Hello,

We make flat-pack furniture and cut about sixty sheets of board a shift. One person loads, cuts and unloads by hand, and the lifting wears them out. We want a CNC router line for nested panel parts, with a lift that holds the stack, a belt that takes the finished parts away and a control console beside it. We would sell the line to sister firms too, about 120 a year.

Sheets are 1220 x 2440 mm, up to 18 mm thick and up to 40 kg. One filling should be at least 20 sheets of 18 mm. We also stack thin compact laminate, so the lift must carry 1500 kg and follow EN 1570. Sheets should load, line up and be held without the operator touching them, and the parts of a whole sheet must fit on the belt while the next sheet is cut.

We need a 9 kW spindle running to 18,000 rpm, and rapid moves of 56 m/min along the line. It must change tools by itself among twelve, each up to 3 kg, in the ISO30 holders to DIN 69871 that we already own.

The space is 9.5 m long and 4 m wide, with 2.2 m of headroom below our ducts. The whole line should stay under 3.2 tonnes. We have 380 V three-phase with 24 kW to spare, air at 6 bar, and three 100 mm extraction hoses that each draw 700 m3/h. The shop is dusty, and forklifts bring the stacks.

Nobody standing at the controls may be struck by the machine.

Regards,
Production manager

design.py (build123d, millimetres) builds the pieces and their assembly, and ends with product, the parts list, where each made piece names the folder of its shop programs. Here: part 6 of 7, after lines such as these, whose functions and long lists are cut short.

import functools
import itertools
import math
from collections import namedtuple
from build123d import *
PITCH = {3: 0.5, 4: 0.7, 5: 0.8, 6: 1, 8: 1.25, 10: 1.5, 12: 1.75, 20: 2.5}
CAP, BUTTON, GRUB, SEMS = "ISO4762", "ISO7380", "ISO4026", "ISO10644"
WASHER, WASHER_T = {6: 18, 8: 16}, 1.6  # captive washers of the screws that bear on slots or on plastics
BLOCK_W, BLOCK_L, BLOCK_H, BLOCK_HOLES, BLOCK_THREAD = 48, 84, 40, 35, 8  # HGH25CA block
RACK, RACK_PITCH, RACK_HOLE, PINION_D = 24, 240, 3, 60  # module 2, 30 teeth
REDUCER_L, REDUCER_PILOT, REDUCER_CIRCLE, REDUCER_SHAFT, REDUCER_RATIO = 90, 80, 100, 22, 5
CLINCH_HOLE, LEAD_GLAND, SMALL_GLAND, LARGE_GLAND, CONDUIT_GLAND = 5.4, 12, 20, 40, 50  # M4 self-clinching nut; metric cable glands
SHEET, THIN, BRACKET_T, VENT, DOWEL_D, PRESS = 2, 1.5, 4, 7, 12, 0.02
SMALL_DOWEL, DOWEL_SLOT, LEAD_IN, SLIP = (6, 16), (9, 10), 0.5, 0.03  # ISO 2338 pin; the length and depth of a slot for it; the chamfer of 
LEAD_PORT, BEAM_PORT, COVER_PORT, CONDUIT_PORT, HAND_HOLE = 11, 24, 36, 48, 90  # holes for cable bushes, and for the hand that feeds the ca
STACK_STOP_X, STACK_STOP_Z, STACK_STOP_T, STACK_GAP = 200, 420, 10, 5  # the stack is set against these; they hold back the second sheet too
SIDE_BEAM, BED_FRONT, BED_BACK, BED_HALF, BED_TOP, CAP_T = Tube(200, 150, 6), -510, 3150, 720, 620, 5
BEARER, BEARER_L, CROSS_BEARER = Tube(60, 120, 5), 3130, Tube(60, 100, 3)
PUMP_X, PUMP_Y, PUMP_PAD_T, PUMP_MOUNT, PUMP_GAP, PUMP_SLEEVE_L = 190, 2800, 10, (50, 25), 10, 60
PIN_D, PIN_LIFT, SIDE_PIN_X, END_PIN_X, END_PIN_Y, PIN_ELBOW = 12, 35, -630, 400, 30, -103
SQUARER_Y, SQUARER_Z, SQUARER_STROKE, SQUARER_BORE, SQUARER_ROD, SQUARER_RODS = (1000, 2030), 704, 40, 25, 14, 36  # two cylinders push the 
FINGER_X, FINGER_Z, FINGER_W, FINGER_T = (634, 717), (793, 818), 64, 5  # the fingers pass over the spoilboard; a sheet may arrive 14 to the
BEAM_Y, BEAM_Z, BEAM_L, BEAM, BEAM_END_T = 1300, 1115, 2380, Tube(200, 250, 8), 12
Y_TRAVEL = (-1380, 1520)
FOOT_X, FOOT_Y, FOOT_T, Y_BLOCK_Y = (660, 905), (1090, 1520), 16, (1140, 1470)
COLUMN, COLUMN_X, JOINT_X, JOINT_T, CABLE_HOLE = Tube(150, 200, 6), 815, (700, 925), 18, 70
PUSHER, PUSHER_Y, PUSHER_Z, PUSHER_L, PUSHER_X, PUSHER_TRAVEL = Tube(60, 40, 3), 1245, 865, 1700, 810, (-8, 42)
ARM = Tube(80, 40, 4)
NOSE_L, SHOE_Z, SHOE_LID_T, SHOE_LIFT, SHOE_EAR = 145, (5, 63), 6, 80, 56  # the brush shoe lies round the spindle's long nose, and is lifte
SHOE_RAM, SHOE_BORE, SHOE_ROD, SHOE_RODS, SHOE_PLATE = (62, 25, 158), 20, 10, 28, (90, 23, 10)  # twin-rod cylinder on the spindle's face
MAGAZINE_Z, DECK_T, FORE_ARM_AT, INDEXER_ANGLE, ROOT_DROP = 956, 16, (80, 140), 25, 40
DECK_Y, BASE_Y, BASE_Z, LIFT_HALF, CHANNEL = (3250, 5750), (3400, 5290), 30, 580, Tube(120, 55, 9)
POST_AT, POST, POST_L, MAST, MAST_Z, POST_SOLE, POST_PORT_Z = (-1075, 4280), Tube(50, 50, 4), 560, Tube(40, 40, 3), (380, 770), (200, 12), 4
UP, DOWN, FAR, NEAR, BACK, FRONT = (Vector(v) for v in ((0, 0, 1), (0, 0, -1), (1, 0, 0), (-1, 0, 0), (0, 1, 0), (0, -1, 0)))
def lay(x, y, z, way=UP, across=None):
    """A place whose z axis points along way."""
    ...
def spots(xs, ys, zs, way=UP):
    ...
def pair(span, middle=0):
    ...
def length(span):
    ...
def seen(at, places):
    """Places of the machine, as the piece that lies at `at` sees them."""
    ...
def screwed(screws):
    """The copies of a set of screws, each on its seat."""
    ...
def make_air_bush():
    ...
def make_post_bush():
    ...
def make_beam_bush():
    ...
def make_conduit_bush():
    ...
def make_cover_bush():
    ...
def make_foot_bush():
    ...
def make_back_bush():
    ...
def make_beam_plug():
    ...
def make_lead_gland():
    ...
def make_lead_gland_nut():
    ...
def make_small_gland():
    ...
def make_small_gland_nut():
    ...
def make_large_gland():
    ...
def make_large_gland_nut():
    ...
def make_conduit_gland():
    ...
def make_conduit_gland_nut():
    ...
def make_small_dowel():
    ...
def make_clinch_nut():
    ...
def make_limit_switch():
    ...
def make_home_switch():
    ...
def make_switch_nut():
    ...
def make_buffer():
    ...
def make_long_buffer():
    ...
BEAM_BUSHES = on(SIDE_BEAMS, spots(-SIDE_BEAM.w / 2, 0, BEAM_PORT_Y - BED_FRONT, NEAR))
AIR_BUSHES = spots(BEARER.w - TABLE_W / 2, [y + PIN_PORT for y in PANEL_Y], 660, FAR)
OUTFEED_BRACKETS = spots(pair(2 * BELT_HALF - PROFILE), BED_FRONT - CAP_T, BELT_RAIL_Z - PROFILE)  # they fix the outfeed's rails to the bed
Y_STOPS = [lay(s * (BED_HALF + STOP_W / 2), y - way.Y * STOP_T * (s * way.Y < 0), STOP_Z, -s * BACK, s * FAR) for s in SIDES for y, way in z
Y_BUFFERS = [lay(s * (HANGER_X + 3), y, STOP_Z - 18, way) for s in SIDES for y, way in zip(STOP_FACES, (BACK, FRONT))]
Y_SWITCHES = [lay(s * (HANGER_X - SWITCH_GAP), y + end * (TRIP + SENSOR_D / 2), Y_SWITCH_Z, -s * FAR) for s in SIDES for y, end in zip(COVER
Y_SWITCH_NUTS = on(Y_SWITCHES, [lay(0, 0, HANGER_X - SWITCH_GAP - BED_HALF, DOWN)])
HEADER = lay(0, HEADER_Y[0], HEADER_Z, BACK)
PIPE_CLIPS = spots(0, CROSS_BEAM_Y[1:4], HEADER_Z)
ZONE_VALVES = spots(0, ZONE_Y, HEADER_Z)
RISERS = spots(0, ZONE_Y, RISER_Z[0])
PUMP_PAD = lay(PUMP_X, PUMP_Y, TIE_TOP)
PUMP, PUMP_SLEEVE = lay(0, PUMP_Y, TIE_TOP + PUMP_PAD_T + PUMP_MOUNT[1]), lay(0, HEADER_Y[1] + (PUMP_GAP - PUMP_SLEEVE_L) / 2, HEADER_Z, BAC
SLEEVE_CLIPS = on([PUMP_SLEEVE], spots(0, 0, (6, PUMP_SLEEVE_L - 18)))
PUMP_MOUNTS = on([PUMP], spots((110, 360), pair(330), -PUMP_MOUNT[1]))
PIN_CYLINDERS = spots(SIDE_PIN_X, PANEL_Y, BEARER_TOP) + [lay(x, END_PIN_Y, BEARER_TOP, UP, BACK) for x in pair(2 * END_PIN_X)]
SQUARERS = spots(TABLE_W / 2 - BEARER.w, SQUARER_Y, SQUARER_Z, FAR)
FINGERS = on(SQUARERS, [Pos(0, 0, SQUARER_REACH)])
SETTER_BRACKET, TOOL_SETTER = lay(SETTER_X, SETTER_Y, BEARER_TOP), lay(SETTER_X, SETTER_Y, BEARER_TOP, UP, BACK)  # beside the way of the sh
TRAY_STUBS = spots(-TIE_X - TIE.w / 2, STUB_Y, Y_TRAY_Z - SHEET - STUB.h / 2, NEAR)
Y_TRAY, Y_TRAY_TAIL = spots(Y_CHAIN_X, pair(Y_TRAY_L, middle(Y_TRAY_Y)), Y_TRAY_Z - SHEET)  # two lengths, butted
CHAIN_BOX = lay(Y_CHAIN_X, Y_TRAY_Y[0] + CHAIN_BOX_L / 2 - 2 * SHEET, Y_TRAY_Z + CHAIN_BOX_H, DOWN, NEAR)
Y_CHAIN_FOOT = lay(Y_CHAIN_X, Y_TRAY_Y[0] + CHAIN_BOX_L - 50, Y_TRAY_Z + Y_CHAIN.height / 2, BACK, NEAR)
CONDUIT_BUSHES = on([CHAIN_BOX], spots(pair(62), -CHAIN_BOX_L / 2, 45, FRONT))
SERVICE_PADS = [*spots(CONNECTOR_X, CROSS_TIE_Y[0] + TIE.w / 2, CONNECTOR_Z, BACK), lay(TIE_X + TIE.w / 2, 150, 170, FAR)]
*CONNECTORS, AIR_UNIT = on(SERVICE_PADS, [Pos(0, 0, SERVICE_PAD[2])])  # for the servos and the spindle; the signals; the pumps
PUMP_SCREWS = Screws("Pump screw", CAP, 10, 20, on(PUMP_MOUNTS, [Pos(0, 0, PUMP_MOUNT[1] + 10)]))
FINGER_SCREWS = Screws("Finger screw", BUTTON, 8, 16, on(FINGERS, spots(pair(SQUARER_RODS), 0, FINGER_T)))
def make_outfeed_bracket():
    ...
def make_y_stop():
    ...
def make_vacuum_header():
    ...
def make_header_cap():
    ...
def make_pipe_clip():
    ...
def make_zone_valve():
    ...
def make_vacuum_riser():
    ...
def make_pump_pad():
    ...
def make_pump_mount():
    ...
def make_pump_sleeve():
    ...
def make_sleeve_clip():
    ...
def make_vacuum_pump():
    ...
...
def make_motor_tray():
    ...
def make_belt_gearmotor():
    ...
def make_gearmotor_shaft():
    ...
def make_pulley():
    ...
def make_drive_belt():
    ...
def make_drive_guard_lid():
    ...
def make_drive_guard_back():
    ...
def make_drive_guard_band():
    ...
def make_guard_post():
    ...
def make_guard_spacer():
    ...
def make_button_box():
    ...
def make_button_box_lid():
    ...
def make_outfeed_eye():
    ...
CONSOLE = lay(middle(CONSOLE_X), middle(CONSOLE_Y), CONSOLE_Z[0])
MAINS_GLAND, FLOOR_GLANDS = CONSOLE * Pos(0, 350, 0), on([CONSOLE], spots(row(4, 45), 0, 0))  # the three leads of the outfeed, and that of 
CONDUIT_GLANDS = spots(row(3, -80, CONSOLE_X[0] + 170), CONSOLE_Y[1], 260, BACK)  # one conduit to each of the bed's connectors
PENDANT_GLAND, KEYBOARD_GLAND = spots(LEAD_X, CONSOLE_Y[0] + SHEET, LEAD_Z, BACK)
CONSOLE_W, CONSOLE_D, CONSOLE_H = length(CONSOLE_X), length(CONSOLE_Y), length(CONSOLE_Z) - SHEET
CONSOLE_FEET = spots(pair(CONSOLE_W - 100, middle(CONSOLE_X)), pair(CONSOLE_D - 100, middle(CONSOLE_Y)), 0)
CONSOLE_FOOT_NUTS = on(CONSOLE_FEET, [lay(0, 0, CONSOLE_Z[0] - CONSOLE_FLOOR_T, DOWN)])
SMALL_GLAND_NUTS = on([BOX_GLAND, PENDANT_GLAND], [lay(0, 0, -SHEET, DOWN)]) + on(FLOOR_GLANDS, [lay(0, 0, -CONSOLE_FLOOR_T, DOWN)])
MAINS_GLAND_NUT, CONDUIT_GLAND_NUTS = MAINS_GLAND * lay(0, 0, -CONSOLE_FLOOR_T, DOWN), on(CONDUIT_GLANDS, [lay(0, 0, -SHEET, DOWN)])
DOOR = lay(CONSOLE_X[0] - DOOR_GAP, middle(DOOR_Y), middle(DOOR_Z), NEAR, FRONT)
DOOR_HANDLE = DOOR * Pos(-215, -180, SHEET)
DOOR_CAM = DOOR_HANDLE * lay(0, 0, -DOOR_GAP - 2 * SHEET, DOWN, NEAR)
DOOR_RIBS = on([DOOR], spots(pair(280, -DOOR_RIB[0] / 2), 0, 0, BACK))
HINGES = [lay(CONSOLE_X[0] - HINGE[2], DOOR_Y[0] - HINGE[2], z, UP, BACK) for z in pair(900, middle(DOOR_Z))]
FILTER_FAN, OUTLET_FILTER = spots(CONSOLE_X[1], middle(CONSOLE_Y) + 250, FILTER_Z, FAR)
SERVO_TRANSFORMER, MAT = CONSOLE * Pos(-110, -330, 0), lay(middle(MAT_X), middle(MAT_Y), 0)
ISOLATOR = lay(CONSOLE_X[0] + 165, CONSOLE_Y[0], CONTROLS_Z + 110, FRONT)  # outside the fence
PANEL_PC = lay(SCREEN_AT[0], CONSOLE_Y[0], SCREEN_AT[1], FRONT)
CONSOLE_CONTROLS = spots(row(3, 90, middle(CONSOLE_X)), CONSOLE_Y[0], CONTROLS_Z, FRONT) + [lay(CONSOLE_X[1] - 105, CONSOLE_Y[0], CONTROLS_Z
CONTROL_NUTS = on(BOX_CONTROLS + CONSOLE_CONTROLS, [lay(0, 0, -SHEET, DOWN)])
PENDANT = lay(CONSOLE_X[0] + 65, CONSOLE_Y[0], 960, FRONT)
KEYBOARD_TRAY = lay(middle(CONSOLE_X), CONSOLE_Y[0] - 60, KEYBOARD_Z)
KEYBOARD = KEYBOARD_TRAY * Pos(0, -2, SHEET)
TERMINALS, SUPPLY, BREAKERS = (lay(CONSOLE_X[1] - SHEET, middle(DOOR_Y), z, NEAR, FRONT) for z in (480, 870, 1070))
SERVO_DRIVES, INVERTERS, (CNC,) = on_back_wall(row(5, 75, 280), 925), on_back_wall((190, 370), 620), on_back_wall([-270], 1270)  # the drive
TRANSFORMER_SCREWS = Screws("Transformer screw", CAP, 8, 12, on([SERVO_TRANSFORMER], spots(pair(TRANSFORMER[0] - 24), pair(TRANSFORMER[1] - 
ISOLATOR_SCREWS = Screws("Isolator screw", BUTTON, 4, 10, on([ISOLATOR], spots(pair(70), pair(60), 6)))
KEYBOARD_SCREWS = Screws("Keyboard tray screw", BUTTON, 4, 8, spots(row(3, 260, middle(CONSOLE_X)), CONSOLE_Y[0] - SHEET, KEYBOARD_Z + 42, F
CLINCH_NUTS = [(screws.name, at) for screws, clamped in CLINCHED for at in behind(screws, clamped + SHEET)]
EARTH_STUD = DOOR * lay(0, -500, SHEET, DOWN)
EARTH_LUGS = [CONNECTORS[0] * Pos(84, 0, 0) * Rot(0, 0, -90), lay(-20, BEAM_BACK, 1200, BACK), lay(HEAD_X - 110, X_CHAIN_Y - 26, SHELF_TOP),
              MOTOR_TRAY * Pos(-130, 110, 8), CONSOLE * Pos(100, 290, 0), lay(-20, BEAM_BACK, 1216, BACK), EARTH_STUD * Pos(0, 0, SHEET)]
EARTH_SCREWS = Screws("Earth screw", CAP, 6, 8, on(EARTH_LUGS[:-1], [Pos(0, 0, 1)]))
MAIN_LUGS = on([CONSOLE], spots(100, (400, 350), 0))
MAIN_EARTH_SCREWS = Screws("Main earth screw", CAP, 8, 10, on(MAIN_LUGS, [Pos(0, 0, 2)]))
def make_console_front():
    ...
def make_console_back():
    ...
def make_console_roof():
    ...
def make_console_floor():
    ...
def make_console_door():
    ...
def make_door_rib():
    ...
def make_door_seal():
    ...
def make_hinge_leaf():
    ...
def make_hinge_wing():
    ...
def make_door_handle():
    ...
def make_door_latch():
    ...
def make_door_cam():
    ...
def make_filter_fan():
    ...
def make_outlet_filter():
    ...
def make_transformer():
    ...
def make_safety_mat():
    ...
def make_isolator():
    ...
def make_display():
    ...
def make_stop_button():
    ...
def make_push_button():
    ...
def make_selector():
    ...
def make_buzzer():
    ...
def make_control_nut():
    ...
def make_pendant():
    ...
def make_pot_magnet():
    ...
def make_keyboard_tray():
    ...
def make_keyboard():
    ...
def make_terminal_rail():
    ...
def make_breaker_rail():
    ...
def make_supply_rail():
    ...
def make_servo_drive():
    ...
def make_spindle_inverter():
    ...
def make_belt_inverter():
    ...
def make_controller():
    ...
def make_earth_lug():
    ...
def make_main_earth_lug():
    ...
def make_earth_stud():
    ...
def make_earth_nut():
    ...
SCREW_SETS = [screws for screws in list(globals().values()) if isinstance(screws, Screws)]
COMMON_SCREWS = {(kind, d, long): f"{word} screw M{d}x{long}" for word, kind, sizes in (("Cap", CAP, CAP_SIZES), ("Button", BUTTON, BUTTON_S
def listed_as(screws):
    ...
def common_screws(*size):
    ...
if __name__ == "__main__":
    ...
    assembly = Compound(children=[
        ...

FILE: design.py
        *[at * make_outfeed_bracket() for at in OUTFEED_BRACKETS],  # Outfeed bracket
        *[at * make_y_stop() for at in Y_STOPS],  # Y stop
        *[at * make_buffer() for at in Y_BUFFERS + X_BUFFERS[:1]],  # Buffer
        X_BUFFERS[1] * make_long_buffer(),  # Long buffer-1
        *[at * make_limit_switch() for at in [*Y_SWITCHES, *X_SWITCHES, TOP_SWITCH]],  # Limit switch
        *[at * make_home_switch() for at in (Z_SWITCH, HOME_SWITCH)],  # Home switch
        *[at * make_switch_nut() for at in [*Y_SWITCH_NUTS, *X_SWITCH_NUTS, Z_SWITCH_NUT, HOME_SWITCH_NUT, TOP_SWITCH_NUT]],  # Switch nut
        HEADER * make_vacuum_header(),  # Vacuum header-1
        HEADER * make_header_cap(),  # Header cap-1
        *[at * make_pipe_clip() for at in PIPE_CLIPS],  # Pipe clip
        *[at * make_zone_valve() for at in ZONE_VALVES],  # Zone valve
        *[at * make_vacuum_riser() for at in RISERS],  # Vacuum riser
        PUMP_PAD * make_pump_pad(),  # Pump pad-1
        *[at * make_pump_mount() for at in PUMP_MOUNTS],  # Pump mount
        PUMP_SLEEVE * make_pump_sleeve(),  # Pump sleeve-1
        *[at * make_sleeve_clip() for at in SLEEVE_CLIPS],  # Sleeve clip
        PUMP * make_vacuum_pump(),  # Vacuum pump-1
        *screwed(PUMP_SCREWS),  # Pump screw
        *[at * make_squarer_cylinder() for at in SQUARERS],  # Squarer cylinder
        *[at * make_squarer_rod() for at in SQUARERS],  # Squarer rod
        *[at * make_squarer_finger() for at in FINGERS],  # Squarer finger
        *screwed(FINGER_SCREWS),  # Finger screw
        SETTER_BRACKET * make_setter_bracket(),  # Setter bracket-1
        *[at * make_pin_cylinder() for at in PIN_CYLINDERS],  # Pin cylinder
        *[at * make_locating_pin() for at in PIN_CYLINDERS],  # Locating pin
        TOOL_SETTER * make_tool_setter(),  # Tool setter-1
        *[at * make_tray_stub() for at in TRAY_STUBS],  # Tray stub
        Y_TRAY * make_y_chain_tray(),  # Y chain tray-1
        Y_TRAY_TAIL * make_y_tray_tail(),  # Y tray tail-1
        CHAIN_BOX * make_chain_box(),  # Chain box-1
        Y_CHAIN_FOOT * make_y_chain_foot(),  # Y chain foot-1
        *[at * make_chain_nut() for at in CHAIN_NUTS],  # Chain nut
        *[at * make_service_pad() for at in SERVICE_PADS],  # Service pad
        *[at * make_base_connector() for at in CONNECTORS],  # Base connector
        AIR_UNIT * make_air_unit(),  # Air unit-1
        # Gantry
        *[at * make_y_block() for at in Y_BLOCKS],  # Y block
        NEAR_FOOT * make_near_foot(),  # Near foot-1
        FAR_FOOT * make_far_foot(),  # Far foot-1
        *[at * make_drive_hanger() for at in HANGERS],  # Drive hanger
        *[at * make_gantry_column() for at in COLUMNS],  # Gantry column
        *[at * make_column_head() for at in COLUMN_HEADS],  # Column head
        *[at * make_beam_pad() for at in BEAM_PADS],  # Beam pad
        *[at * make_dowel() for at in JOINT_DOWELS],  # Dowel
        *screwed(JOINT_SCREWS),  # Beam screw
        GANTRY_BEAM * make_gantry_beam(),  # Gantry beam-1
        *[at * make_beam_plug() for at in BEAM_PLUGS],  # Beam plug
        *[at * make_diaphragm() for at in DIAPHRAGMS],  # Diaphragm
        *[at * make_beam_end() for at in BEAM_ENDS],  # Beam end
        *[at * make_x_rail_seat() for at in X_RAIL_SEATS],  # X rail seat
        *[at * make_x_rail() for at in X_RAILS],  # X rail
        X_RACK_SEAT * make_x_rack_seat(),  # X rack seat-1
        X_RACK * make_x_rack(),  # X rack-1
        X_TRAY * make_x_chain_tray(),  # X chain tray-1
        *screwed(X_TRAY_SCREWS),  # X tray screw
        X_CHAIN_FOOT * make_x_chain_foot(),  # X chain foot-1
        CHAIN_HANGER * make_chain_hanger(),  # Chain hanger-1
        Y_CHAIN_HEAD * make_y_chain_head(),  # Y chain head-1
        OILER * make_oiler(),  # Oiler-1
        VALVE_BANK * make_valve_bank(),  # Valve bank-1
        *[at * make_motor_plate() for at in DRIVES],  # Motor plate
        *screwed(MOTOR_PLATE_SCREWS),  # Motor plate screw
        *[at * make_reducer() for at in DRIVES],  # Reducer
        *[at * make_reducer_input() for at in DRIVES],  # Reducer input
        *[at * make_reducer_output() for at in DRIVES],  # Reducer output
        *screwed(HUB_SCREWS),  # Hub clamp screw
        *[at * make_pinion() for at in DRIVES],  # Pinion
        *screwed(PINION_SCREWS),  # Pinion screw
        *[at * make_axis_servo() for at in AXIS_SERVOS],  # Axis servo
        *[at * make_axis_servo_rotor() for at in AXIS_SERVOS],  # Axis servo rotor
        *[at * make_motor_cover() for at in MOTOR_COVERS],  # Motor cover
        *[at * make_motor_box() for at in MOTOR_BOXES],  # Motor box
        *[at * make_motor_cover_lid() for at in COVER_LIDS],  # Motor cover lid
        *[at * make_pusher_cylinder() for at in PUSHER_CYLINDERS],  # Pusher cylinder
        *[at * make_pusher_rod() for at in PUSHER_CYLINDERS],  # Pusher rod
        PUSHER_BAR * make_pusher_bar(),  # Pusher bar-1
        *[at * make_pusher_cap() for at in PUSHER_CAPS],  # Pusher cap
        *[at * make_pusher_sleeve() for at in PUSHER_SLEEVES],  # Pusher sleeve
        *[at * make_pusher_nut() for at in PUSHER_NUTS],  # Pusher nut
        BLADE * make_pusher_blade(),  # Pusher blade-1
        LIP * make_pusher_lip(),  # Pusher lip-1
        LIP_CLAMP * make_lip_clamp(),  # Lip clamp-1
        HOOD * make_pusher_hood(),  # Pusher hood-1
        HOOD_FRONT * make_hood_front(),  # Hood front-1
        HOOD_BACK * make_hood_back(),  # Hood back-1
        HOOD_BOOT * make_hood_boot(),  # Hood boot-1
        *[at * make_hose_cuff() for at in HOSE_CUFFS],  # Hose cuff
        OUTLET_PLATE * make_outlet_plate(),  # Outlet plate-1
        *[at * make_cup_plate() for at in CUP_PLATES],  # Cup plate
        *[at * make_cup_arm() for at in CUP_ARMS],  # Cup arm
        *[at * make_cup_sleeve() for at in CUP_SLEEVES],  # Cup sleeve
        *[at * make_cup_cylinder() for at in CUP_CYLINDERS],  # Cup cylinder
        *[at * make_cup_rod() for at in CUP_CYLINDERS],  # Cup rod
        *[at * make_stroke_nut() for at in CUP_CYLINDERS],  # Stroke nut
        *[at * make_cylinder_nut() for at in CUP_NUTS + BALANCER_NUTS],  # Cylinder nut
        *[at * make_suction_cup() for at in CUPS],  # Suction cup
        # Carriage
        *[at * make_x_block() for at in X_BLOCKS],  # X block
        X_PLATE * make_x_plate(),  # X plate-1
        STRIKER * make_striker(),  # Striker-1
        *screwed(STRIKER_SCREWS),  # Striker screw
        SHELF * make_shelf(),  # Shelf-1
        *[at * make_cheek() for at in CHEEKS],  # Cheek
        *[at * make_z_riser() for at in Z_RISERS],  # Z riser

        *[at * make_z_rail() for at in Z_RAILS],  # Z rail
        *screwed(Z_RAIL_SCREWS),  # Z rail screw
        TOP_SUPPORT * make_top_support(),  # Top support-1
        TAIL_SUPPORT * make_tail_support(),  # Tail support-1
        LOWER_BUFFER * make_lower_buffer(),  # Lower buffer-1
        UPPER_BUFFER * make_upper_buffer(),  # Upper buffer-1
        *screwed(SUPPORT_SCREWS),  # Support screw
        *[at * make_thrust_outer_ring() for at in THRUST_BEARINGS],  # Thrust outer ring
        *[at * make_thrust_inner_ring() for at in THRUST_BEARINGS],  # Thrust inner ring
        TAIL_SUPPORT * make_tail_outer_ring(),  # Tail outer ring-1
        TAIL_SUPPORT * make_tail_inner_ring(),  # Tail inner ring-1
        BEARING_CAP * make_bearing_cap(),  # Bearing cap-1
        *screwed(CAP_SCREWS),  # Bearing cap screw
        BEARING_CAP * make_locknut(),  # Locknut-1
        TOP_SUPPORT * make_ball_screw(),  # Ball screw-1
        MOTOR_BLOCK * make_motor_block(),  # Motor block-1
        *screwed(MOTOR_BLOCK_SCREWS),  # Motor block screw
        COUPLING * make_coupling(),  # Coupling-1
        *screwed(COUPLING_SCREWS),  # Coupling screw
        Z_SERVO * make_z_servo(),  # Z servo-1
        Z_SERVO * make_z_servo_rotor(),  # Z servo rotor-1
        X_CHAIN_HEAD * make_x_chain_head(),  # X chain head-1
        CHAIN_POST * make_chain_post(),  # Chain post-1
        *screwed(POST_SCREWS),  # Chain post screw
        *[at * make_z_chain_end() for at in [Z_CHAIN_FOOT, Z_CHAIN_HEAD]],  # Z chain end
        GUARD * make_guard_front(),  # Guard front-1
        *[at * make_guard_side() for at in GUARD_SIDES],  # Guard side
        *[at * make_guard_wing() for at in GUARD_WINGS],  # Guard wing
        FRONT_PANE * make_front_pane(),  # Front pane-1
        *[at * make_side_pane() for at in SIDE_PANES],  # Side pane
        CURTAIN * make_curtain(),  # Curtain-1
        *[at * make_curtain_clamp() for at in CURTAIN_CLAMPS],  # Curtain clamp
        HOSE_DECK * make_hose_deck(),  # Hose deck-1
        *[at * make_dust_spigot() for at in [*DECK_SPIGOTS, *FLOOR_SPIGOTS, ROOF_SPIGOT]],  # Dust spigot
        *[at * make_dust_pipe() for at in (HOOD_OUTLET, DUST_OUTLET)],  # Dust pipe
        HOSE_BRIDGE * make_hose_bridge(),  # Hose bridge-1
        SHOE_FLOOR * make_shoe_floor(),  # Shoe floor-1
        SHOE_BAND * make_shoe_band(),  # Shoe band-1
        SHOE_LID * make_shoe_lid(),  # Shoe lid-1
        *[at * make_shoe_tube() for at in SHOE_TUBES],  # Shoe tube
        SHOE_COLLAR * make_shoe_collar(),  # Shoe collar-1
        SHOE_COLLAR * make_shoe_brush(),  # Shoe brush-1
        BRUSH_CLIP * make_brush_clip(),  # Brush clip-1
        SHOE_CYLINDER * make_shoe_cylinder(),  # Shoe cylinder-1
        SHOE_CYLINDER * make_shoe_rod(),  # Shoe rod-1
        *screwed(SHOE_RAM_SCREWS),  # Shoe cylinder screw
        *[at * make_balance_well() for at in BALANCERS],  # Balance well
        MANIFOLD * make_manifold(),  # Manifold-1
        MANIFOLD_FLOOR * make_manifold_floor(),  # Manifold floor-1
        *[at * make_dust_hose() for at in HOSES],  # Dust hose
        DUCT * make_arched_hose(),  # Arched hose-1
        *[at * make_hose_clip() for at in HOSE_CLIPS],  # Hose clip
        OUTLET_BEND * make_outlet_bend(),  # Outlet bend-1
        *screwed(OUTLET_SCREWS),  # Outlet screw
        *[at * make_balance_cylinder() for at in BALANCERS],  # Balance cylinder
        *[at * make_board_spacer() for at in BOARD_SPACERS],  # Board spacer
        BOARD * make_junction_board(),  # Junction board-1
        *screwed(BOARD_SCREWS),  # Board screw
        BOARD_COVER * make_board_cover(),  # Board cover-1
        # Z slide
        *[at * make_z_block() for at in Z_BLOCKS],  # Z block
        Z_PLATE * make_z_plate(),  # Z plate-1
        SPINDLE_MOUNT * make_spindle_mount(),  # Spindle mount-1
        *screwed(MOUNT_SCREWS),  # Spindle mount screw
        *[at * Pos(0, 0, -SMALL_DOWEL[1] / 2) * make_small_dowel() for at in SUPPORT_DOWELS + BLOCK_DOWELS + MOUNT_DOWELS + FORK_DOWELS],  # Small dowel
        BALL_NUT * make_nut_housing(),  # Nut housing-1
        BALL_NUT * make_ball_nut(),  # Ball nut-1
        *[at * make_spindle_bar() for at in SPINDLE_BARS],  # Spindle bar
        NOSE * make_spindle(),  # Spindle-1
        NOSE * make_spindle_fan(),  # Spindle fan-1
        NOSE * make_spindle_shaft(),  # Spindle shaft-1
        *screwed(SPINDLE_SCREWS),  # Spindle screw
        *[at * make_tool_holder() for at in [NOSE, *STORED_TOOLS]],  # Tool holder
        NOSE * make_router_bit(),  # Router bit-1
        YOKE * make_yoke(),  # Yoke-1
        *[at * make_balance_rod() for at in BALANCERS],  # Balance rod
        *[at * make_yoke_nut() for at in YOKE_NUTS],  # Yoke nut
        HEAD_VALVES * make_head_valves(),  # Head valves-1
        *screwed(VALVE_SCREWS),  # Head valve screw
        CHAIN_LUG * make_chain_lug(),  # Chain lug-1
        # Magazine
        ARM_ROOT * make_arm_root(),  # Arm root-1
        *screwed(ROOT_SCREWS),  # Arm screw
        CROSS_ARM * make_cross_arm(),  # Cross arm-1
        FORE_ARM * make_fore_arm(),  # Fore arm-1
        ARM_CAP * make_arm_cap(),  # Arm cap-1
        ARM_GUSSET * make_arm_gusset(),  # Arm gusset-1
        MAGAZINE_DECK * make_magazine_deck(),  # Magazine deck-1
        MAGAZINE_ROOF * make_magazine_roof(),  # Magazine roof-1
        MAGAZINE_ROOF * make_magazine_skirt(),  # Magazine skirt-1
        HUB * make_magazine_axle(),  # Magazine axle-1
        AXLE_WASHER * make_axle_washer(),  # Axle washer-1
        *screwed(AXLE_END_SCREW),  # Axle end screw
        BEARING_SPACER * make_bearing_spacer(),  # Bearing spacer-1
        *[at * make_hub_outer_ring() for at in HUB_BEARINGS],  # Hub outer ring
        *[at * make_hub_inner_ring() for at in HUB_BEARINGS],  # Hub inner ring
        HUB * make_magazine_hub(),  # Magazine hub-1
        TOOL_DISC * make_tool_disc(),  # Tool disc-1
        WHEEL * make_index_wheel(),  # Index wheel-1
        *[at * make_tool_fork() for at in FORKS],  # Tool fork
        *screwed(FORK_SCREWS),  # Fork screw
        INDEXER * make_indexer(),  # Indexer-1
        INDEXER * Rot(0, 0, INDEXER_ANGLE) * make_indexer_shaft(),  # Indexer shaft-1
        INDEX_PINION * make_index_pinion(),  # Index pinion-1
        *screwed(INDEX_PINION_SCREW),  # Index pinion screw
        # Lift
        *[at * make_lift_sill() for at in SILLS],  # Lift sill
        *[at * make_base_channel() for at in BASE_CHANNELS],  # Base channel
        *[at * make_foot_lug() for at in FOOT_LUGS],  # Foot lug
        PACK_PLATE * make_pack_plate(),  # Pack plate-1
        POWER_PACK * make_power_pack(),  # Power pack-1
        *screwed(PACK_SCREWS),  # Power pack screw
        *[at * make_scissor_arm() for at in INNER_ARMS + OUTER_ARMS],  # Scissor arm
        TORQUE_BAR * make_torque_tube(),  # Torque tube-1
        *[at * make_arm_tie() for at in ARM_TIES],  # Arm tie
        *[at * make_head_lug() for at in HEAD_LUGS],  # Head lug
        *[at * make_centre_boss() for at in CENTRE_BOSSES],  # Centre boss
        *[at * make_long_stub() for at in LONG_STUBS],  # Long stub
        *[at * make_short_stub() for at in SHORT_STUBS],  # Short stub
        *[at * make_lift_roller() for at in LIFT_ROLLERS],  # Lift roller
        *[at * make_lift_bush() for at in LIFT_BUSHES],  # Lift bush
        *[at * make_base_pin() for at in BASE_PINS],  # Base pin
        *[at * make_deck_pin() for at in DECK_PINS],  # Deck pin
        *[at * make_centre_pin() for at in CENTRE_PINS],  # Centre pin
        *[at * make_ram_pin() for at in RAM_PINS],  # Ram pin
        *[at * make_pin_washer() for at in PIN_WASHERS],  # Pin washer
        *screwed(PIN_END_SCREWS),  # Pin end screw
        *[at * make_lock_boss() for at in LOCK_BOSSES],  # Lock boss
        *[at * make_lock_pin() for at in LOCK_BOSSES],  # Lock pin
        *[at * make_ram_barrel() for at in RAMS],  # Ram barrel
        *[at * make_ram_rod() for at in RAMS],  # Ram rod
        DECK_CHANNELS[0] * make_near_deck_channel(),  # Near deck channel-1
        DECK_CHANNELS[1] * make_far_deck_channel(),  # Far deck channel-1
        *[at * make_deck_boss() for at in DECK_BOSSES],  # Deck boss
        *[at * make_deck_bar() for at in DECK_BARS],  # Deck bar
        *[at * make_deck_angle() for at in DECK_ANGLES],  # Deck angle
        *[at * make_toe_guard() for at in TOE_GUARDS],  # Toe guard
        SHEET_ON_LIFT * make_chipboard_sheet(),  # Chipboard sheet-1
        SENSOR_POST * make_post_sole(),  # Post sole-1
        SENSOR_POST * make_sensor_post(),  # Sensor post-1
        SCREW_PAD * make_screw_pad(),  # Screw pad-1
        SENSOR_MAST * make_sensor_mast(),  # Sensor mast-1
        STATION_SEAT * make_station_pad(),  # Station pad-1
        LIFT_STATION * make_lift_station(),  # Lift station-1
        *screwed(STATION_SCREWS),  # Station screw
        *screwed(MAST_SCREWS),  # Mast screw
        SENSOR_HOOD * make_sensor_hood(),  # Sensor hood-1
        STACK_EYE * make_stack_eye(),  # Stack eye-1
        *screwed(EYE_SCREWS),  # Eye screw
        # Outfeed belt
        NEAR_BELT_RAIL * make_near_belt_rail(),  # Near belt rail-1
        FAR_BELT_RAIL * make_far_belt_rail(),  # Far belt rail-1
        *[at * make_belt_leg() for at in BELT_LEGS],  # Belt leg
        *[at * make_belt_sole() for at in BELT_SOLES],  # Belt sole
        *[at * make_belt_foot() for at in BELT_FEET + CONSOLE_FEET],  # Belt foot
        *[at * make_belt_foot_nut() for at in BELT_FOOT_NUTS + CONSOLE_FOOT_NUTS],  # Belt foot nut
        *[at * make_low_rail() for at in LOW_RAILS],  # Low rail
        *[at * make_slot_nut() for at in SLOT_NUTS],  # Slot nut
        *[at * make_low_tie() for at in LOW_TIES],  # Low tie
        *screwed(MOTOR_TIE_SCREWS),  # Motor tie screw
        *[at * make_belt_joist() for at in JOISTS],  # Belt joist
        *screwed(JOIST_SCREWS),  # Joist screw
        *[at * make_slider_bed() for at in SLIDER_BEDS],  # Slider bed
        *[at * make_drum() for at in DRUMS],  # Drum
        *[at * make_drum_end() for at in [DRUM_ENDS[0], *DRUM_ENDS[2:]]],  # Drum end
        DRUM_ENDS[1] * make_drive_end(),  # Drive end-1
        DRUM_KEY * make_drum_key(),  # Drum key-1
        *[at * make_drum_plate() for at in DRUM_PLATES],  # Drum plate
        *[at * make_drum_outer_ring() for at in DRUM_PLATES],  # Drum outer ring
        *[at * make_drum_inner_ring() for at in DRUM_PLATES],  # Drum inner ring
        *screwed(DRUM_PLATE_SCREWS),  # Drum plate screw
        *[at * make_tensioner() for at in TENSIONERS],  # Tensioner
        *screwed(TENSIONER_SCREWS),  # Tensioner screw
        *screwed(JACK_SCREWS),  # Jack screw
        DRUMS[0] * make_conveyor_belt(),  # Conveyor belt-1
        *[at * make_edge_strip() for at in EDGE_STRIPS],  # Edge strip
        *screwed(STRIP_SCREWS),  # Edge strip screw
        APRON * make_apron(),  # Apron-1
        *screwed(APRON_SCREWS),  # Apron screw
        MOTOR_TRAY * make_motor_tray(),  # Motor tray-1
        BELT_MOTOR * make_belt_gearmotor(),  # Belt gearmotor-1
        BELT_MOTOR * make_gearmotor_shaft(),  # Gearmotor shaft-1
        *[at * make_pulley() for at in PULLEYS],  # Pulley
        *screwed(PULLEY_SCREWS),  # Pulley screw
        BELT_DRIVE * make_drive_belt(),  # Drive belt-1
        GUARD_LID * make_drive_guard_lid(),  # Drive guard lid-1
        GUARD_LID * make_drive_guard_band(),  # Drive guard band-1
        GUARD_BACK * make_drive_guard_back(),  # Drive guard back-1
        GUARD_SPACER * make_guard_spacer(),  # Guard spacer-1
        *[at * make_guard_post() for at in GUARD_POSTS],  # Guard post
        BOX * make_button_box(),  # Button box-1
        *screwed(BOX_SCREWS),  # Box screw
        BOX_LID * make_button_box_lid(),  # Button box lid-1
        OUTFEED_EYE * make_outfeed_eye(),  # Outfeed eye-1
        *screwed(OUTFEED_EYE_SCREWS),  # Outfeed eye screw
        # Console
        CONSOLE * make_console_floor(),  # Console floor-1
        CONSOLE * make_console_front(),  # Console front-1
        CONSOLE * make_console_back(),  # Console back-1
        CONSOLE * Pos(0, 0, CONSOLE_H) * make_console_roof(),  # Console roof-1
        DOOR * make_console_door(),  # Console door-1
        *[at * make_door_rib() for at in DOOR_RIBS],  # Door rib
        DOOR * make_door_seal(),  # Door seal-1
        *[at * make_hinge_leaf() for at in HINGES],  # Hinge leaf
        *[at * make_hinge_wing() for at in HINGES],  # Hinge wing
        DOOR_HANDLE * make_door_latch(),  # Door latch-1
        DOOR_CAM * make_door_cam(),  # Door cam-1
        FILTER_FAN * make_filter_fan(),  # Filter fan-1
        OUTLET_FILTER * make_outlet_filter(),  # Outlet filter-1
        SERVO_TRANSFORMER * make_transformer(),  # Transformer-1
        *screwed(TRANSFORMER_SCREWS),  # Transformer screw
        MAT * make_safety_mat(),  # Safety mat-1
        DOOR_HANDLE * make_door_handle(),  # Door handle-1
        ISOLATOR * make_isolator(),  # Isolator-1
        PANEL_PC * make_display(),  # Display-1

        *[at * make_stop_button() for at in (BOX_CONTROLS[2], CONSOLE_CONTROLS[0], STATION_CONTROLS[0])],  # Stop button
        *[at * make_push_button() for at in [BOX_CONTROLS[0], *CONSOLE_CONTROLS[1:3], *STATION_CONTROLS[1:]]],  # Push button
        *[at * make_selector() for at in BOX_CONTROLS[1::2]],  # Selector
        CONSOLE_CONTROLS[3] * make_buzzer(),  # Buzzer-1
        *[at * make_control_nut() for at in CONTROL_NUTS],  # Control nut
        PENDANT * make_pendant(),  # Pendant-1
        PENDANT * make_pot_magnet(),  # Pot magnet-1
        KEYBOARD_TRAY * make_keyboard_tray(),  # Keyboard tray-1
        KEYBOARD * make_keyboard(),  # Keyboard-1
        TERMINALS * make_terminal_rail(),  # Terminal rail-1
        *[at * make_servo_drive() for at in SERVO_DRIVES],  # Servo drive
        INVERTERS[0] * make_spindle_inverter(),  # Spindle inverter-1
        INVERTERS[1] * make_belt_inverter(),  # Belt inverter-1
        CNC * make_controller(),  # Controller-1
        SUPPLY * make_supply_rail(),  # Supply rail-1
        BREAKERS * make_breaker_rail(),  # Breaker rail-1
        # Screws that serve all over the line: one item of the parts list for each size
        *common_screws(CAP, 5, 12),  # Cap screw M5x12
        *common_screws(CAP, 6, 16),  # Cap screw M6x16
        *common_screws(CAP, 6, 20),  # Cap screw M6x20
        *common_screws(CAP, 6, 25),  # Cap screw M6x25
        *common_screws(CAP, 8, 20),  # Cap screw M8x20
        *common_screws(CAP, 8, 25),  # Cap screw M8x25
        *common_screws(CAP, 8, 30),  # Cap screw M8x30
        *common_screws(CAP, 8, 90),  # Cap screw M8x90
        *common_screws(BUTTON, 4, 6),  # Button screw M4x6
        *common_screws(BUTTON, 4, 8),  # Button screw M4x8
        *common_screws(BUTTON, 4, 10),  # Button screw M4x10
        *common_screws(BUTTON, 4, 12),  # Button screw M4x12
        *common_screws(BUTTON, 5, 8),  # Button screw M5x8
        *common_screws(BUTTON, 5, 10),  # Button screw M5x10
        *common_screws(BUTTON, 5, 12),  # Button screw M5x12
        # Bushes, glands, sheet nuts and earth points
        *[at * make_air_bush() for at in AIR_BUSHES],  # Air bush
        POST_BUSH * make_post_bush(),  # Post bush-1
        *[at * make_beam_bush() for at in BEAM_BUSHES],  # Beam bush
        *[at * make_conduit_bush() for at in CONDUIT_BUSHES],  # Conduit bush
        *[at * make_cover_bush() for at in COVER_BUSHES],  # Cover bush
        *[at * make_foot_bush() for at in FOOT_BUSHES],  # Foot bush
        BACK_BUSH * make_back_bush(),  # Back bush-1
        KEYBOARD_GLAND * make_lead_gland(),  # Lead gland-1
        KEYBOARD_GLAND * lay(0, 0, -SHEET, DOWN) * make_lead_gland_nut(),  # Lead gland nut-1
        *[at * make_small_gland() for at in [BOX_GLAND, PENDANT_GLAND, *FLOOR_GLANDS]],  # Small gland
        *[at * make_small_gland_nut() for at in SMALL_GLAND_NUTS],  # Small gland nut
        MAINS_GLAND * make_large_gland(),  # Large gland-1
        *[at * make_conduit_gland() for at in CONDUIT_GLANDS],  # Conduit gland
        MAINS_GLAND_NUT * make_large_gland_nut(),  # Large gland nut-1
        *[at * make_conduit_gland_nut() for at in CONDUIT_GLAND_NUTS],  # Conduit gland nut
        *[at * make_clinch_nut() for _, at in CLINCH_NUTS],  # Clinch nut
        *[at * make_earth_lug() for at in EARTH_LUGS],  # Earth lug
        *screwed(EARTH_SCREWS),  # Earth screw
        *[at * make_main_earth_lug() for at in MAIN_LUGS],  # Main earth lug
        *screwed(MAIN_EARTH_SCREWS),  # Main earth screw
        EARTH_STUD * make_earth_stud(),  # Earth stud-1
        EARTH_LUGS[-1] * Pos(0, 0, 1) * make_earth_nut(),  # Earth nut-1
    ])

    COPIES = {}
    for child in assembly.children:
        COPIES.setdefault(child.label, []).append(child)
    NAMES = {kind: [f"{kind}-{k + 1}" for k in range(len(copies))] for kind, copies in COPIES.items()}
    for common in COMMON_SCREWS.values():
        numbered = iter(NAMES[common])
        NAMES.update({screws.name: [next(numbered) for _ in screws.seats] for screws in SCREW_SETS if listed_as(screws) == common})

    def each(*names):
        """The copies of these pieces or sets of screws; "Pinion-2" is that copy alone, "Pinion-1..2" a run of them."""
        out = []
        for name in names:
            kind, _, numbers = name.partition("-")
            first, _, last = numbers.partition("..")
            out += NAMES[kind][int(first) - 1:int(last or first)] if numbers else NAMES[kind]
        return out

    def copy_of(name):
        kind, _, number = name.partition("-")
        return COPIES[kind][int(number) - 1]

    def made(material, finish, *names):
        return {name: {"folder": name.lower().replace(" ", "_"), "material": material, "finish": finish} for name in names}

    def bought(what, finish, material, threads=None, **grams):
        """A bought part, or the parts of one bought unit, with their masses."""
        names = {key.replace("_", " "): mass for key, mass in grams.items()}
        return {name: {"bought": what, "finish": finish, "material": material, "grams": mass, **({"threads": threads} if threads and k == 0 else {})} for k, (name, mass) in enumerate(names.items())}

    def standard(what, *names):
        return {name: {"bought": what} for name in names}

    def thread(d, z0, z1, male=False, pitch=None, at=(Location(),)):
        return [{"male": male, "d": d, "pitch": pitch or PITCH[d], "from": tuple((p * Pos(0, 0, z0)).position), "to": tuple((p * Pos(0, 0, z1)).position)} for p in at]

    def screw_entry(screws):
        name, kind, d, long, _ = screws
        if kind != SEMS:
            return {"bought": f"{kind} M{d}x{long}"}
        return bought(f"socket cap screw M{d} x {long} with captive washer {WASHER[d]} x {WASHER_T}", DARK, "steel", thread(d, 0, WASHER_T - long, True), **{name: round(d * d * (long + 4 * d) / 160)})[name]

    def threads_for(at, screws, count, start, past=4):
        """The tapped holes of a bought unit that the first screws of a set go into, from start under their heads."""
        return thread(screws.d, -start, -screws.length - past, at=seen(at, screws.seats[:count]))

    @functools.cache
    def box_of(name):
        return copy_of(name).bounding_box(optimal=False)

    def joined(how, *pairs):
        """Joins between those copies of two pieces that meet."""
        near = lambda a, b: all(lo <= hi + 0.4 for p, q in ((a, b), (b, a)) for lo, hi in zip(p.min, q.max))
        return [[a, b, how] for first, *others in pairs for a in each(first) for b in each(*others) if near(box_of(a), box_of(b))]

    OUT, IN = 1, -1

    def put(way, *names, travel=None):
        """One step for each piece, or for the parts of a unit given as a tuple; OUT and IN are along each copy's own z axis."""
        clear = lambda copies, way: round(max(sum(abs(a * b) for a, b in zip(box_of(c).size, way)) for c in copies)) + 10
        steps = []
        for name in names:
            batches = {}
            for unit in zip(*map(each, name)) if isinstance(name, tuple) else zip([name] if name[0] == "@" else each(name)):
                direction = way if isinstance(way, Vector) else Plane(copy_of(unit[0]).location).z_dir * way
                batches.setdefault((tuple(round(v, 4) + 0 for v in direction), isinstance(name, tuple) and unit), []).extend(unit)
            steps += [{"put": copies, "from": direction, "travel": travel or clear(copies, direction)} for (direction, _), copies in batches.items()]
        return steps

    def singly(way, *names, travel=None):
        return put(way, *each(*names), travel=travel)

    def group(name, way, travel, first, *steps):
        """Built aside, starting with first, then brought in as one."""
        start = [{"put": each(*first) if isinstance(first, tuple) else each(first)}]
        return [{"group": name, "steps": sum(steps, start)}, *put(way, "@" + name, travel=travel)]

    def turning_off(steps, *then):
        """The same steps, the last of them reached round a corner or two."""
        last = steps[-1]
        return [*steps[:-1], {"put": last["put"], "path": [tuple(Vector(last["from"]) * last["travel"]), *map(tuple, then)]}]

    def joint(name, kind, parent, child, at, axis, span=None, **more):
        return {"name": name, "type": kind, "on": parent, "moves": child, "at": tuple(getattr(at, "position", at)), "axis": tuple(axis), **({"range": span} if span else {}), **more}

    def clinch_nuts(*sets):
        """The run of self-clinching nuts that these screws go into."""
        numbers = [k for k, (name, _) in enumerate(CLINCH_NUTS, 1) if name in [screws.name for screws in sets]]
        return f"Clinch nut-{numbers[0]}..{numbers[-1]}"

    GUARD_NUTS, FRONT_NUTS = clinch_nuts(FRONT_PANE_SCREWS, BRIDGE_SCREWS), clinch_nuts(ISOLATOR_SCREWS, KEYBOARD_SCREWS)

    def by_door(name):
        """Off the console's back wall, across to the middle of the door and out through it."""
        return turning_off(put(NEAR, name, travel=220), Vector(0, *tuple(DOOR.position - copy_of(name).position)[1:]), NEAR * CONSOLE_W)

    def fours(name, k):
        return f"{name}-{4 * k - 3}..{4 * k}"

    def drive_parts(k):
        return [f"Motor plate-{k}", f"Reducer-{k}", f"Axis servo-{k}", fours("Motor plate screw", k), fours("Reducer screw", k), fours("Servo screw", k)]

    def drive_steps(k, way):
        return group(f"drive {k}", way, 80, f"Motor plate-{k}", put(way, (f"Reducer-{k}", f"Reducer input-{k}", f"Reducer output-{k}")), put(OUT, fours("Reducer screw", k)), put(-way, f"Pinion-{k}"),
                     put(OUT, f"Pinion screw-{k}"), put(way, (f"Axis servo-{k}", f"Axis servo rotor-{k}")), put(OUT, fours("Servo screw", k)), put(OUT, f"Hub clamp screw-{k}", travel=70)) + put(OUT, fours("Motor plate screw", k))

    def foot_steps(name, numbers):
        return [step for k in numbers for step in group(f"{name} {k}", DOWN, 70, f"{name}-{k}", put(UP, f"{name} nut-{k}", travel=90))]

    def roller_steps(k, way):
        return group(f"roller {k}", way, 40, f"Lift roller-{k}", put(OUT, f"Lift bush-{k + 8}")) + put(OUT, f"Pin washer-{k + 10}", f"Pin end screw-{k + 10}")

    def drum_steps(k, way, *ends):
        both = f"{2 * k - 1}..{2 * k}"
        return group(f"drum {k}", way, 240, f"Drum-{k}", put(OUT, *ends, (f"Drum outer ring-{both}", f"Drum inner ring-{both}"), f"Drum plate-{both}"))

    WHITE, TEAL, YELLOW, GREY, BLACK = "#ecebe8 paint", "#1f8580 paint", "#d9c22a paint", "#bfc0b4 paint", "#2a2a2e paint"
    BRIGHT, ZINC, ALU, DARK, BLACK_PLASTIC = "steel", "zinc steel", "aluminium", "blackened steel", "#26262a plastic"
    S235, S355, DC01, C45, AL6061, AL6063 = "mild steel S235", "structural steel S355", "steel DC01", "steel C45", "aluminium 6061-T6", "aluminium 6063-T6"
    GUIDE, RACK_SET, BALL_SCREW = "linear guide HGR25 with HGH25CA blocks, preloaded", "rack and pinion set, module 2, 30 teeth, hardened", "ball screw 25 x 10 with flanged nut"
    HEAD_CHAIN, BLOCK_THREADS = "energy chain 36 x 75 R172, end links with strain relief", thread(6, BLOCK_H, BLOCK_H - BLOCK_THREAD, at=spots(pair(BLOCK_HOLES), pair(BLOCK_HOLES), 0))
    PUSHER_RAM, CUP_RAM, ATC = "air cylinder 40 x 50, 6 bar, with reed switches and pilot check valves", "air cylinder 32 x 100, 6 bar, through rod", "tool-change spindle motor 9 kW 380 V 18000 rpm ISO30, air-cooled"
    CONTROL_THREAD = thread(22, 0, -16, True, 1.5)
    BUSHES = [("Air bush", CONDUIT_PORT, BEARER.wall), ("Post bush", LEAD_PORT, POST.wall), ("Beam bush", BEAM_PORT, SIDE_BEAM.wall),
              ("Conduit bush", CONDUIT_PORT, SHEET), ("Cover bush", COVER_PORT, SHEET), ("Foot bush", CABLE_HOLE, FOOT_T), ("Back bush", CABLE_HOLE, BEAM.wall)]
    DRIVE_NAMES = ("Y near", "Y far", "X")
    PINION_RATIO = 360 / (math.pi * PINION_D)
    SERVO_PUSH, SERVO_PEAK = (round(torque * REDUCER_RATIO * 0.95 / (PINION_D / 2000)) for torque in (5.4, 13.8))
    PIN_SPRING = 25
    SQUARER_RAM, SQUARER_PULL = f"twin-rod air cylinder {SQUARER_BORE} x {SQUARER_STROKE}, 6 bar", round(0.6 * math.pi * (SQUARER_BORE**2 - SQUARER_ROD**2) / 2)
    REGRIP = DECK_Y[0] - STACK_GAP - length(Y_TRAVEL) - END_PIN_Y - PIN_D / 2  # what the long stroke leaves between the sheet and the end pins
    cups, pins, squarers = (lambda to, name=name, count=count: {f"{name} {k + 1}": to for k in range(count)} for name, count in (("cup", 3), ("pin", 5), ("squarer", 2)))
    air_push = lambda d, count=1: round(count * 0.6 * math.pi * d * d / 4)
    SHOE_LIFTER, SHOE_PULL = f"twin-rod air cylinder {SHOE_BORE} x {SHOE_LIFT}, 6 bar", air_push(SHOE_BORE, 2) - air_push(SHOE_ROD, 2)

    product = {
        "name": "Nesting CNC router with loading lift and outfeed belt",
        "yearly": 120,
        "pieces": {
            **made(S235, WHITE, "Side beam", "Beam cap", "Bed leg", "Leg sole", "Service pad", "Side tie", "Cross tie", "Cross beam", "Near bearer", "Far bearer", "Front bearer", "Cross bearer", "Table pad",
                   "Y rail seat", "Y rack seat", "Panel tab", "Y stop", "Pump pad", "Front pad", "Cross pad", "Board stop", "Stack stop", "Outfeed bracket", "Setter bracket", "Tray stub", "Near foot", "Far foot", "Drive hanger", "Gantry column", "Column head", "Beam pad",
                   "Gantry beam", "Diaphragm", "Beam end", "X rail seat", "X rack seat", "Chain hanger", "Pusher bar", "Pusher sleeve", "Pusher blade", "Outlet plate", "Cup plate", "Cup arm", "Cup sleeve", "Guard wing", "Cheek", "Chain post", "Dust spigot",
                   "Arm root", "Cross arm", "Fore arm", "Arm cap", "Arm gusset", "Magazine deck", "Console floor", "Pusher cap", "Dust pipe", "Balance well", "Door rib"),
            **made(DC01, WHITE, "Infeed cover", "Transfer plate", "X chain tray", "Motor cover", "Motor box", "Motor cover lid", "Pusher hood", "Hood front", "Hood back", "Guard front", "Guard side", "Hose deck",
                   "Manifold", "Manifold floor", "Hose bridge", "Board cover", "Magazine roof", "Magazine skirt", "Apron", "Drive guard lid", "Drive guard band", "Drive guard back", "Console front", "Console back", "Console roof", "Console door"),
            **made(DC01, TEAL, "Side panel", "End panel", "Y chain tray", "Y tray tail", "Chain box"),
            **made(S235, TEAL, "Skirting"),
            **made(AL6063, TEAL, "Table trim"),
            **made("aluminium 5052-H32", ALU, "Shoe floor", "Shoe band", "Shoe lid"), **made(AL6063, ALU, "Shoe tube", "Shoe collar"),
            **made(DC01, YELLOW, "Toe guard", "Sensor hood"),
            **made(S235, YELLOW, "Post sole", "Sensor post", "Screw pad", "Sensor mast", "Station pad"),
            **made(DC01, GREY, "Button box", "Button box lid"),
            **made(DC01, BLACK, "Keyboard tray"),
            **made(S355, "#dcdad6 paint", "Lift sill", "Base channel", "Foot lug", "Pack plate", "Scissor arm", "Centre boss", "Torque tube", "Arm tie", "Head lug", "Long stub", "Short stub",
                   "Near deck channel", "Far deck channel", "Deck boss", "Deck bar", "Deck angle", "Lock boss"),
            **made(S235, ZINC, "Motor plate", "Lip clamp", "Curtain clamp", "Bearing cap", "Yoke", "Chain lug", "Pin washer", "Axle washer", "Bearing spacer", "Belt sole", "Motor tray", "Drum", "Squarer finger"),
            **made(S355, ZINC, "Drum end", "Drive end"),
            **made("galvanised steel DX51D", ZINC, "Slider bed"),
            **made("alloy steel 42CrMo4", DARK, "Base pin", "Deck pin", "Centre pin", "Ram pin", "Lock pin"),  # quenched and tempered as sold, 30 HRC
            **made(C45, DARK, "Lift roller", "Magazine axle", "Index wheel", "Index pinion"),
            **made(AL6061, ALU, "X plate", "Striker", "Shelf", "Z riser", "Top support", "Tail support", "Nut housing", "Motor block", "Z plate", "Spindle mount", "Spindle bar", "Magazine hub", "Tool disc", "Drum plate", "Tensioner"),
            **made(AL6063, "#b9b2a8 paint", "Near belt rail", "Far belt rail", "Belt leg", "Low rail", "Low tie", "Belt joist"),
            **made("phenolic laminate", "#62636c plastic", "Table panel", "Front table panel"),
            **made("PVC", "grey plastic", "Vacuum header", "Vacuum riser"),
            **made("acetal (POM)", "white plastic", "Tool fork"),
            **made("acetal (POM)", BLACK_PLASTIC, "Edge strip"),
            **made("PC", "#3f2a22 plastic", "Front pane", "Side pane"),
            **made("silicone", "#c3c5cb plastic", "Curtain"),
            **made("rubber NBR", "black rubber", "Pusher lip"),
            **made("FR4", "green", "Junction board"),
            # Screws on the gantry, the head, the magazine, the lift's pins and the pulleys are set with medium thread locker, as are the cups.
            **{listed_as(screws): screw_entry(screws) for screws in SCREW_SETS},
            **standard("ISO4032 M20", "Bed foot nut"), **standard("ISO4032 M12", "Belt foot nut"), **standard("ISO4032 M8", "Ball unit nut"), **standard("CLINCH M4", "Clinch nut"), **standard("STUD M6x12", "Earth stud"),
            **standard("ISO7040 M12", "Pusher nut"), **standard("ISO7040 M8", "Yoke nut"), **standard("ISO7040 M6", "Chain nut", "Earth nut"),
            **standard("ISO4035 M20x1.5", "Cylinder nut"), **standard("ISO4035 M12x1", "Switch nut"), **standard("ISO2338 12x30", "Dowel"), **standard("ISO2338 6x16", "Small dowel"),
            **standard("BEARING 6004", "Tail outer ring", "Tail inner ring"), **standard("BEARING 6205", "Hub outer ring", "Hub inner ring", "Drum outer ring", "Drum inner ring"),
            **bought("flanged plain bush ISO 3547 30 x 34 x 26, steel-backed bronze with PTFE lining, maintenance-free", "bronze", "bronze", Lift_bush=42),
            **bought("angular-contact bearing 7004, matched", BRIGHT, "steel", Thrust_outer_ring=40, Thrust_inner_ring=28),
            **bought("locknut M20x1, self-locking", DARK, "steel", thread(20, 0, 10, pitch=1), Locknut=30),
            **bought(GUIDE, "#55524f paint", "steel", Y_rail=11500, X_rail=7650, Z_rail=1700),
            **{name: entry for key in ("X_block", "Y_block", "Z_block") for name, entry in bought(GUIDE, BRIGHT, "steel", BLOCK_THREADS, **{key: 510}).items()},
            **bought(RACK_SET, DARK, "steel", threads_for(DRIVES[0], PINION_SCREWS, 1, -2, 0), Pinion=580, Y_rack=14800, X_rack=9750),
            **bought(f"planetary reducer 115, {REDUCER_RATIO}:1", "#55524f paint", "aluminium", threads_for(DRIVES[0], REDUCER_SCREWS, 4, 12) + threads_for(DRIVES[0], SERVO_SCREWS, 4, 12), Reducer=4200, Reducer_output=510),
            **bought(f"planetary reducer 115, {REDUCER_RATIO}:1", BRIGHT, "steel", threads_for(DRIVES[0], HUB_SCREWS, 1, 7.75), Reducer_input=850),
            **bought("AC servo motor 850 W 5.4 Nm 1500 rpm, 17-bit encoder", BLACK, "aluminium", Axis_servo=4600, Axis_servo_rotor=1300),
            **bought("AC servo motor 850 W 5.4 Nm 1500 rpm, 17-bit encoder, 24 V brake", BLACK, "aluminium", Z_servo=6300, Z_servo_rotor=1400),
            **bought(BALL_SCREW, BRIGHT, "steel", thread(20, 24, 38, True, 1), Ball_screw=1600, Ball_nut=560),
            **bought("clamp coupling 17/19, disc type", ALU, "aluminium", threads_for(COUPLING, COUPLING_SCREWS, 2, 7.75), Coupling=150),
            **bought(ATC, ALU, "aluminium", threads_for(NOSE, SPINDLE_SCREWS, 6, 91) + threads_for(NOSE, SHOE_RAM_SCREWS, 4, SHOE_RAM[1]), Spindle=21000, Spindle_shaft=5500),
            **bought(ATC, BLACK_PLASTIC, "PA6", Spindle_fan=600),
            **bought("tool holder ISO30 DIN 69871, ER32, with pull stud", BRIGHT, "steel", Tool_holder=620),
            **bought("carbide router bit 12 x 60", BRIGHT, "steel", Router_bit=50),
            **bought("servo gearmotor 200 W 50:1 with encoder and brake", "#8d8f92 paint", "aluminium", Indexer=3600, Indexer_shaft=450),
            **bought("three-phase motor 0.75 kW 380 V with helical gearbox, 50 rpm", "#3a3d44 paint", "aluminium", Belt_gearmotor=15000, Gearmotor_shaft=1500),
            **bought("toothed pulley 8M, 40 teeth, bore 25 with keyway", BRIGHT, "steel", threads_for(PULLEYS[0], PULLEY_SCREWS, 1, -1.5, -0.3), Pulley=2700),
            **bought("parallel key DIN 6885 A 8 x 7 x 32", BRIGHT, "steel", Drum_key=13),
            **bought("toothed belt 8M x 40", "black rubber", "rubber", Drive_belt=280),
            **bought("conveyor belt 1280 x 2, PVC-coated fabric, spliced in place", "#7c96ae plastic", "fabric", Conveyor_belt=16500),
            **bought(PUSHER_RAM, ALU, "aluminium", Pusher_cylinder=790),
            **bought(PUSHER_RAM, "chrome", "steel", thread(12, PUSHER_Z - FOOT_TOP + 10, PUSHER_Z - FOOT_TOP + PUSHER.h / 2 + 17, True), Pusher_rod=380),
            **bought(CUP_RAM, ALU, "aluminium", thread(20, 0, -ARM.h - 14, True, 1.5), Cup_cylinder=800),
            **bought("stroke-adjusting sleeve nut M12, self-locking", BLACK, "aluminium", thread(12, CUP_ROD_END - 60, CUP_ROD_END), Stroke_nut=200),
            **bought(CUP_RAM, "chrome", "steel", thread(12, CUP_ROD_TIP, CUP_ROD_TIP + 25, True) + thread(12, CUP_ROD_END, CUP_ROD_END - 120, True), Cup_rod=600),
            **bought("suction cup 150 with M12 fitting", "black rubber", "rubber NBR", thread(12, 52, 26), Suction_cup=330),
            **bought("air cylinder 25 x 220, 6 bar", BRIGHT, "stainless steel 304", thread(20, 0, -16, True, 1.5), Balance_cylinder=380),
            **bought("air cylinder 25 x 220, 6 bar", "chrome", "steel", thread(8, YOKE.position.Z + YOKE_T - BALANCERS[0].position.Z, YOKE.position.Z + YOKE_T - 18 - BALANCERS[0].position.Z, True), Balance_rod=400),
            **bought("air cylinder 20 x 35 with stop pin, spring return, 6 bar", BRIGHT, "stainless steel 304", Pin_cylinder=220, Locating_pin=110),
            **bought(SQUARER_RAM, ALU, "aluminium", Squarer_cylinder=560),
            **bought(SQUARER_RAM, "chrome", "steel", threads_for(SQUARERS[0], FINGER_SCREWS, 2, FINGER_T), Squarer_rod=460),
            **bought(SHOE_LIFTER, ALU, "aluminium", Shoe_cylinder=480),
            **bought(SHOE_LIFTER, "chrome", "steel", Shoe_rod=370),
            **bought("ring brush 150 x 80, nylon bristles in a soft PVC back", "#b8955a plastic", "PA6", Shoe_brush=130),
            **bought("worm-drive hose clip 150-170", BRIGHT, "stainless steel 304", Brush_clip=55),
            **bought("hydraulic cylinder 63/40 x 160, 200 bar, with hose-burst valve and maintenance-free bushed eyes", BLACK, "steel", Ram_barrel=8500),
            **bought("hydraulic cylinder 63/40 x 160, 200 bar, with hose-burst valve and maintenance-free bushed eyes", "chrome", "steel", Ram_rod=5500),
            **bought("hydraulic power pack 2.2 kW 380 V, 4 l/min, with 160 bar relief, check and lowering valves", "#b8a428 paint", "steel", Power_pack=34000),
            **bought("side-channel vacuum pump 7.5 kW 380 V, with thermal protector, inlet filter, relief valve and silencer", "#8d8f92 paint", "aluminium", Vacuum_pump=78000),
            **bought("rubber mount 50 x 25, M10 male and female", "black rubber", "rubber", thread(10, 0, -10, True) + thread(10, PUMP_MOUNT[1], PUMP_MOUNT[1] - 12), Pump_mount=110),
            **bought("flexible pipe coupling 110 x 60", "black rubber", "rubber EPDM", Pump_sleeve=130),
            **bought("worm-drive hose clip 110-130", BRIGHT, "stainless steel 304", Sleeve_clip=45),
            **bought("PVC saddle valve DN50 with union nuts and ring-seal socket, motor-driven, 24 V", "grey plastic", "PVC", Zone_valve=1100),
            **bought("PVC end cap 110", "grey plastic", "PVC", Header_cap=170),
            **bought("pipe clip 110", ZINC, "steel", Pipe_clip=350),
            **bought("levelling foot M20, pad 100", DARK, "steel", thread(20, 30, 120, True), Bed_foot=950),
            **bought("levelling foot M12, pad 80", "chrome", "steel", thread(12, 30, 150, True), Belt_foot=380),
            **bought("ball transfer unit 15 with M8 stud", ZINC, "steel", thread(8, 0, -14, True), Ball_unit=70),
            **bought("rubber buffer 25 x 15 with M8 stud", "black rubber", "rubber", thread(8, 0, -10, True), Buffer=18),
            **bought("polyurethane buffer 30 x 50, 90 Shore A, with M8 stud", "#b8862c plastic", "TPU", thread(8, 0, -10, True), Long_buffer=55),
            **bought("inductive proximity switch M12, 24 V PNP, 10 mm range on all metals", BRIGHT, "brass", thread(12, 2, 45, True, 1), Limit_switch=25),
            **bought("inductive proximity switch M12, flush, 24 V PNP, 4 mm range on all metals", BRIGHT, "brass", thread(12, 2, 45, True, 1), Home_switch=25),
            **bought("polyurethane buffer tube 56 x 28, 13 long", "#b8862c plastic", "TPU", Lower_buffer=30),
            **bought("polyurethane buffer tube 56 x 28, 42 long", "#b8862c plastic", "TPU", Upper_buffer=95),
            **bought("EPDM foam cord 6 x 7", "#4c4d55 plastic", "foam", Zone_gasket=35),
            **bought("tool-length setter, 24 V contact", BRIGHT, "steel", Tool_setter=200),
            **bought("photoelectric sensor 24 V", BLACK_PLASTIC, "ABS", Stack_eye=70),
            **bought("laser photoelectric sensor 24 V with background suppression, 1.3 m", BLACK_PLASTIC, "ABS", Outfeed_eye=30),
            **bought("energy chain 44 x 120 R140, end links with strain relief", BLACK_PLASTIC, "PA6-GF30", Y_chain_foot=900, Y_chain_head=60),
            **bought("energy chain 36 x 70 R80, end links with strain relief", BLACK_PLASTIC, "PA6-GF30", X_chain_foot=80, X_chain_head=35),
            **bought(HEAD_CHAIN, BLACK_PLASTIC, "PA6-GF30", Z_chain_end=230),
            **bought("heavy-duty modular connector, 40 A power, 10 A signal and air modules, with glands", "#8d8f92 paint", "aluminium", Base_connector=900),
            **bought("air inlet with shut-off valve, filter, regulator, safety dump valve, pressure switch, two 3/2 valves and a 5/2 valve, 6 bar, 24 V", "#8d8f92 paint", "aluminium", Air_unit=900),
            **bought("automatic oiler 1.5 l, 24 V", "white plastic", "PC", Oiler=1800),
            **bought("valve terminal, six 5/2 valves 24 V 3 W, vacuum ejector and eight inputs", ALU, "aluminium", Valve_bank=1300),
            **bought("bank of three 5/2 solenoid valves 24 V 3 W", "#b83428 plastic", "aluminium", Head_valves=750),
            **bought("polyurethane dust hose 100", "#c9c9d2 plastic", "TPU", Dust_hose=470),
            **bought("polyurethane dust hose 100", "#e4e4e8 plastic", "TPU", Arched_hose=1000),
            **bought(f"snap-in blanking plug, hole {HAND_HOLE}, wall {BEAM.wall}", "white plastic", "TPE", Beam_plug=22),
            **bought("worm-drive hose clip 100-110", BRIGHT, "stainless steel 304", Hose_clip=40),
            **bought("duct bend 100, 90 degrees, with foot", WHITE, "steel", Outlet_bend=1900),
            **bought("duct boot 200 x 40 to 100 round, for welding", WHITE, "steel", Hood_boot=600),
            **bought("polyurethane dust hose 100, end cuff", "#c9c9d2 plastic", "TPU", Hose_cuff=30),
            **{name: entry for key, hole, wall in BUSHES for name, entry in bought(f"snap-in cable grommet, hole {hole}, wall {wall}", BLACK_PLASTIC, "TPE", **{key: round(hole * (wall + 6) / 200, 1)}).items()},
            **bought("cable gland M12", "grey plastic", "PA6", thread(LEAD_GLAND, 0, -8, True, 1.5), Lead_gland=4),
            **bought("gland nut M12x1.5", "grey plastic", "PA6", thread(LEAD_GLAND, 0, 5, pitch=1.5), Lead_gland_nut=1),
            **bought("cable gland M20", "grey plastic", "PA6", thread(SMALL_GLAND, 0, -10, True, 1.5), Small_gland=12),
            **bought("gland nut M20x1.5", "grey plastic", "PA6", thread(SMALL_GLAND, 0, 6, pitch=1.5), Small_gland_nut=2),
            **bought("cable gland M40", "grey plastic", "PA6", thread(LARGE_GLAND, 0, -14, True, 1.5), Large_gland=50),
            **bought("gland nut M40x1.5", "grey plastic", "PA6", thread(LARGE_GLAND, 0, 7, pitch=1.5), Large_gland_nut=8),
            **bought("conduit gland M50", BLACK_PLASTIC, "PA6", thread(CONDUIT_GLAND, 0, -16, True, 1.5), Conduit_gland=70),
            **bought("gland nut M50x1.5", BLACK_PLASTIC, "PA6", thread(CONDUIT_GLAND, 0, 8, pitch=1.5), Conduit_gland_nut=12),
            **bought("ring terminal M8 for 16 mm2", BRIGHT, "copper", Main_earth_lug=11),
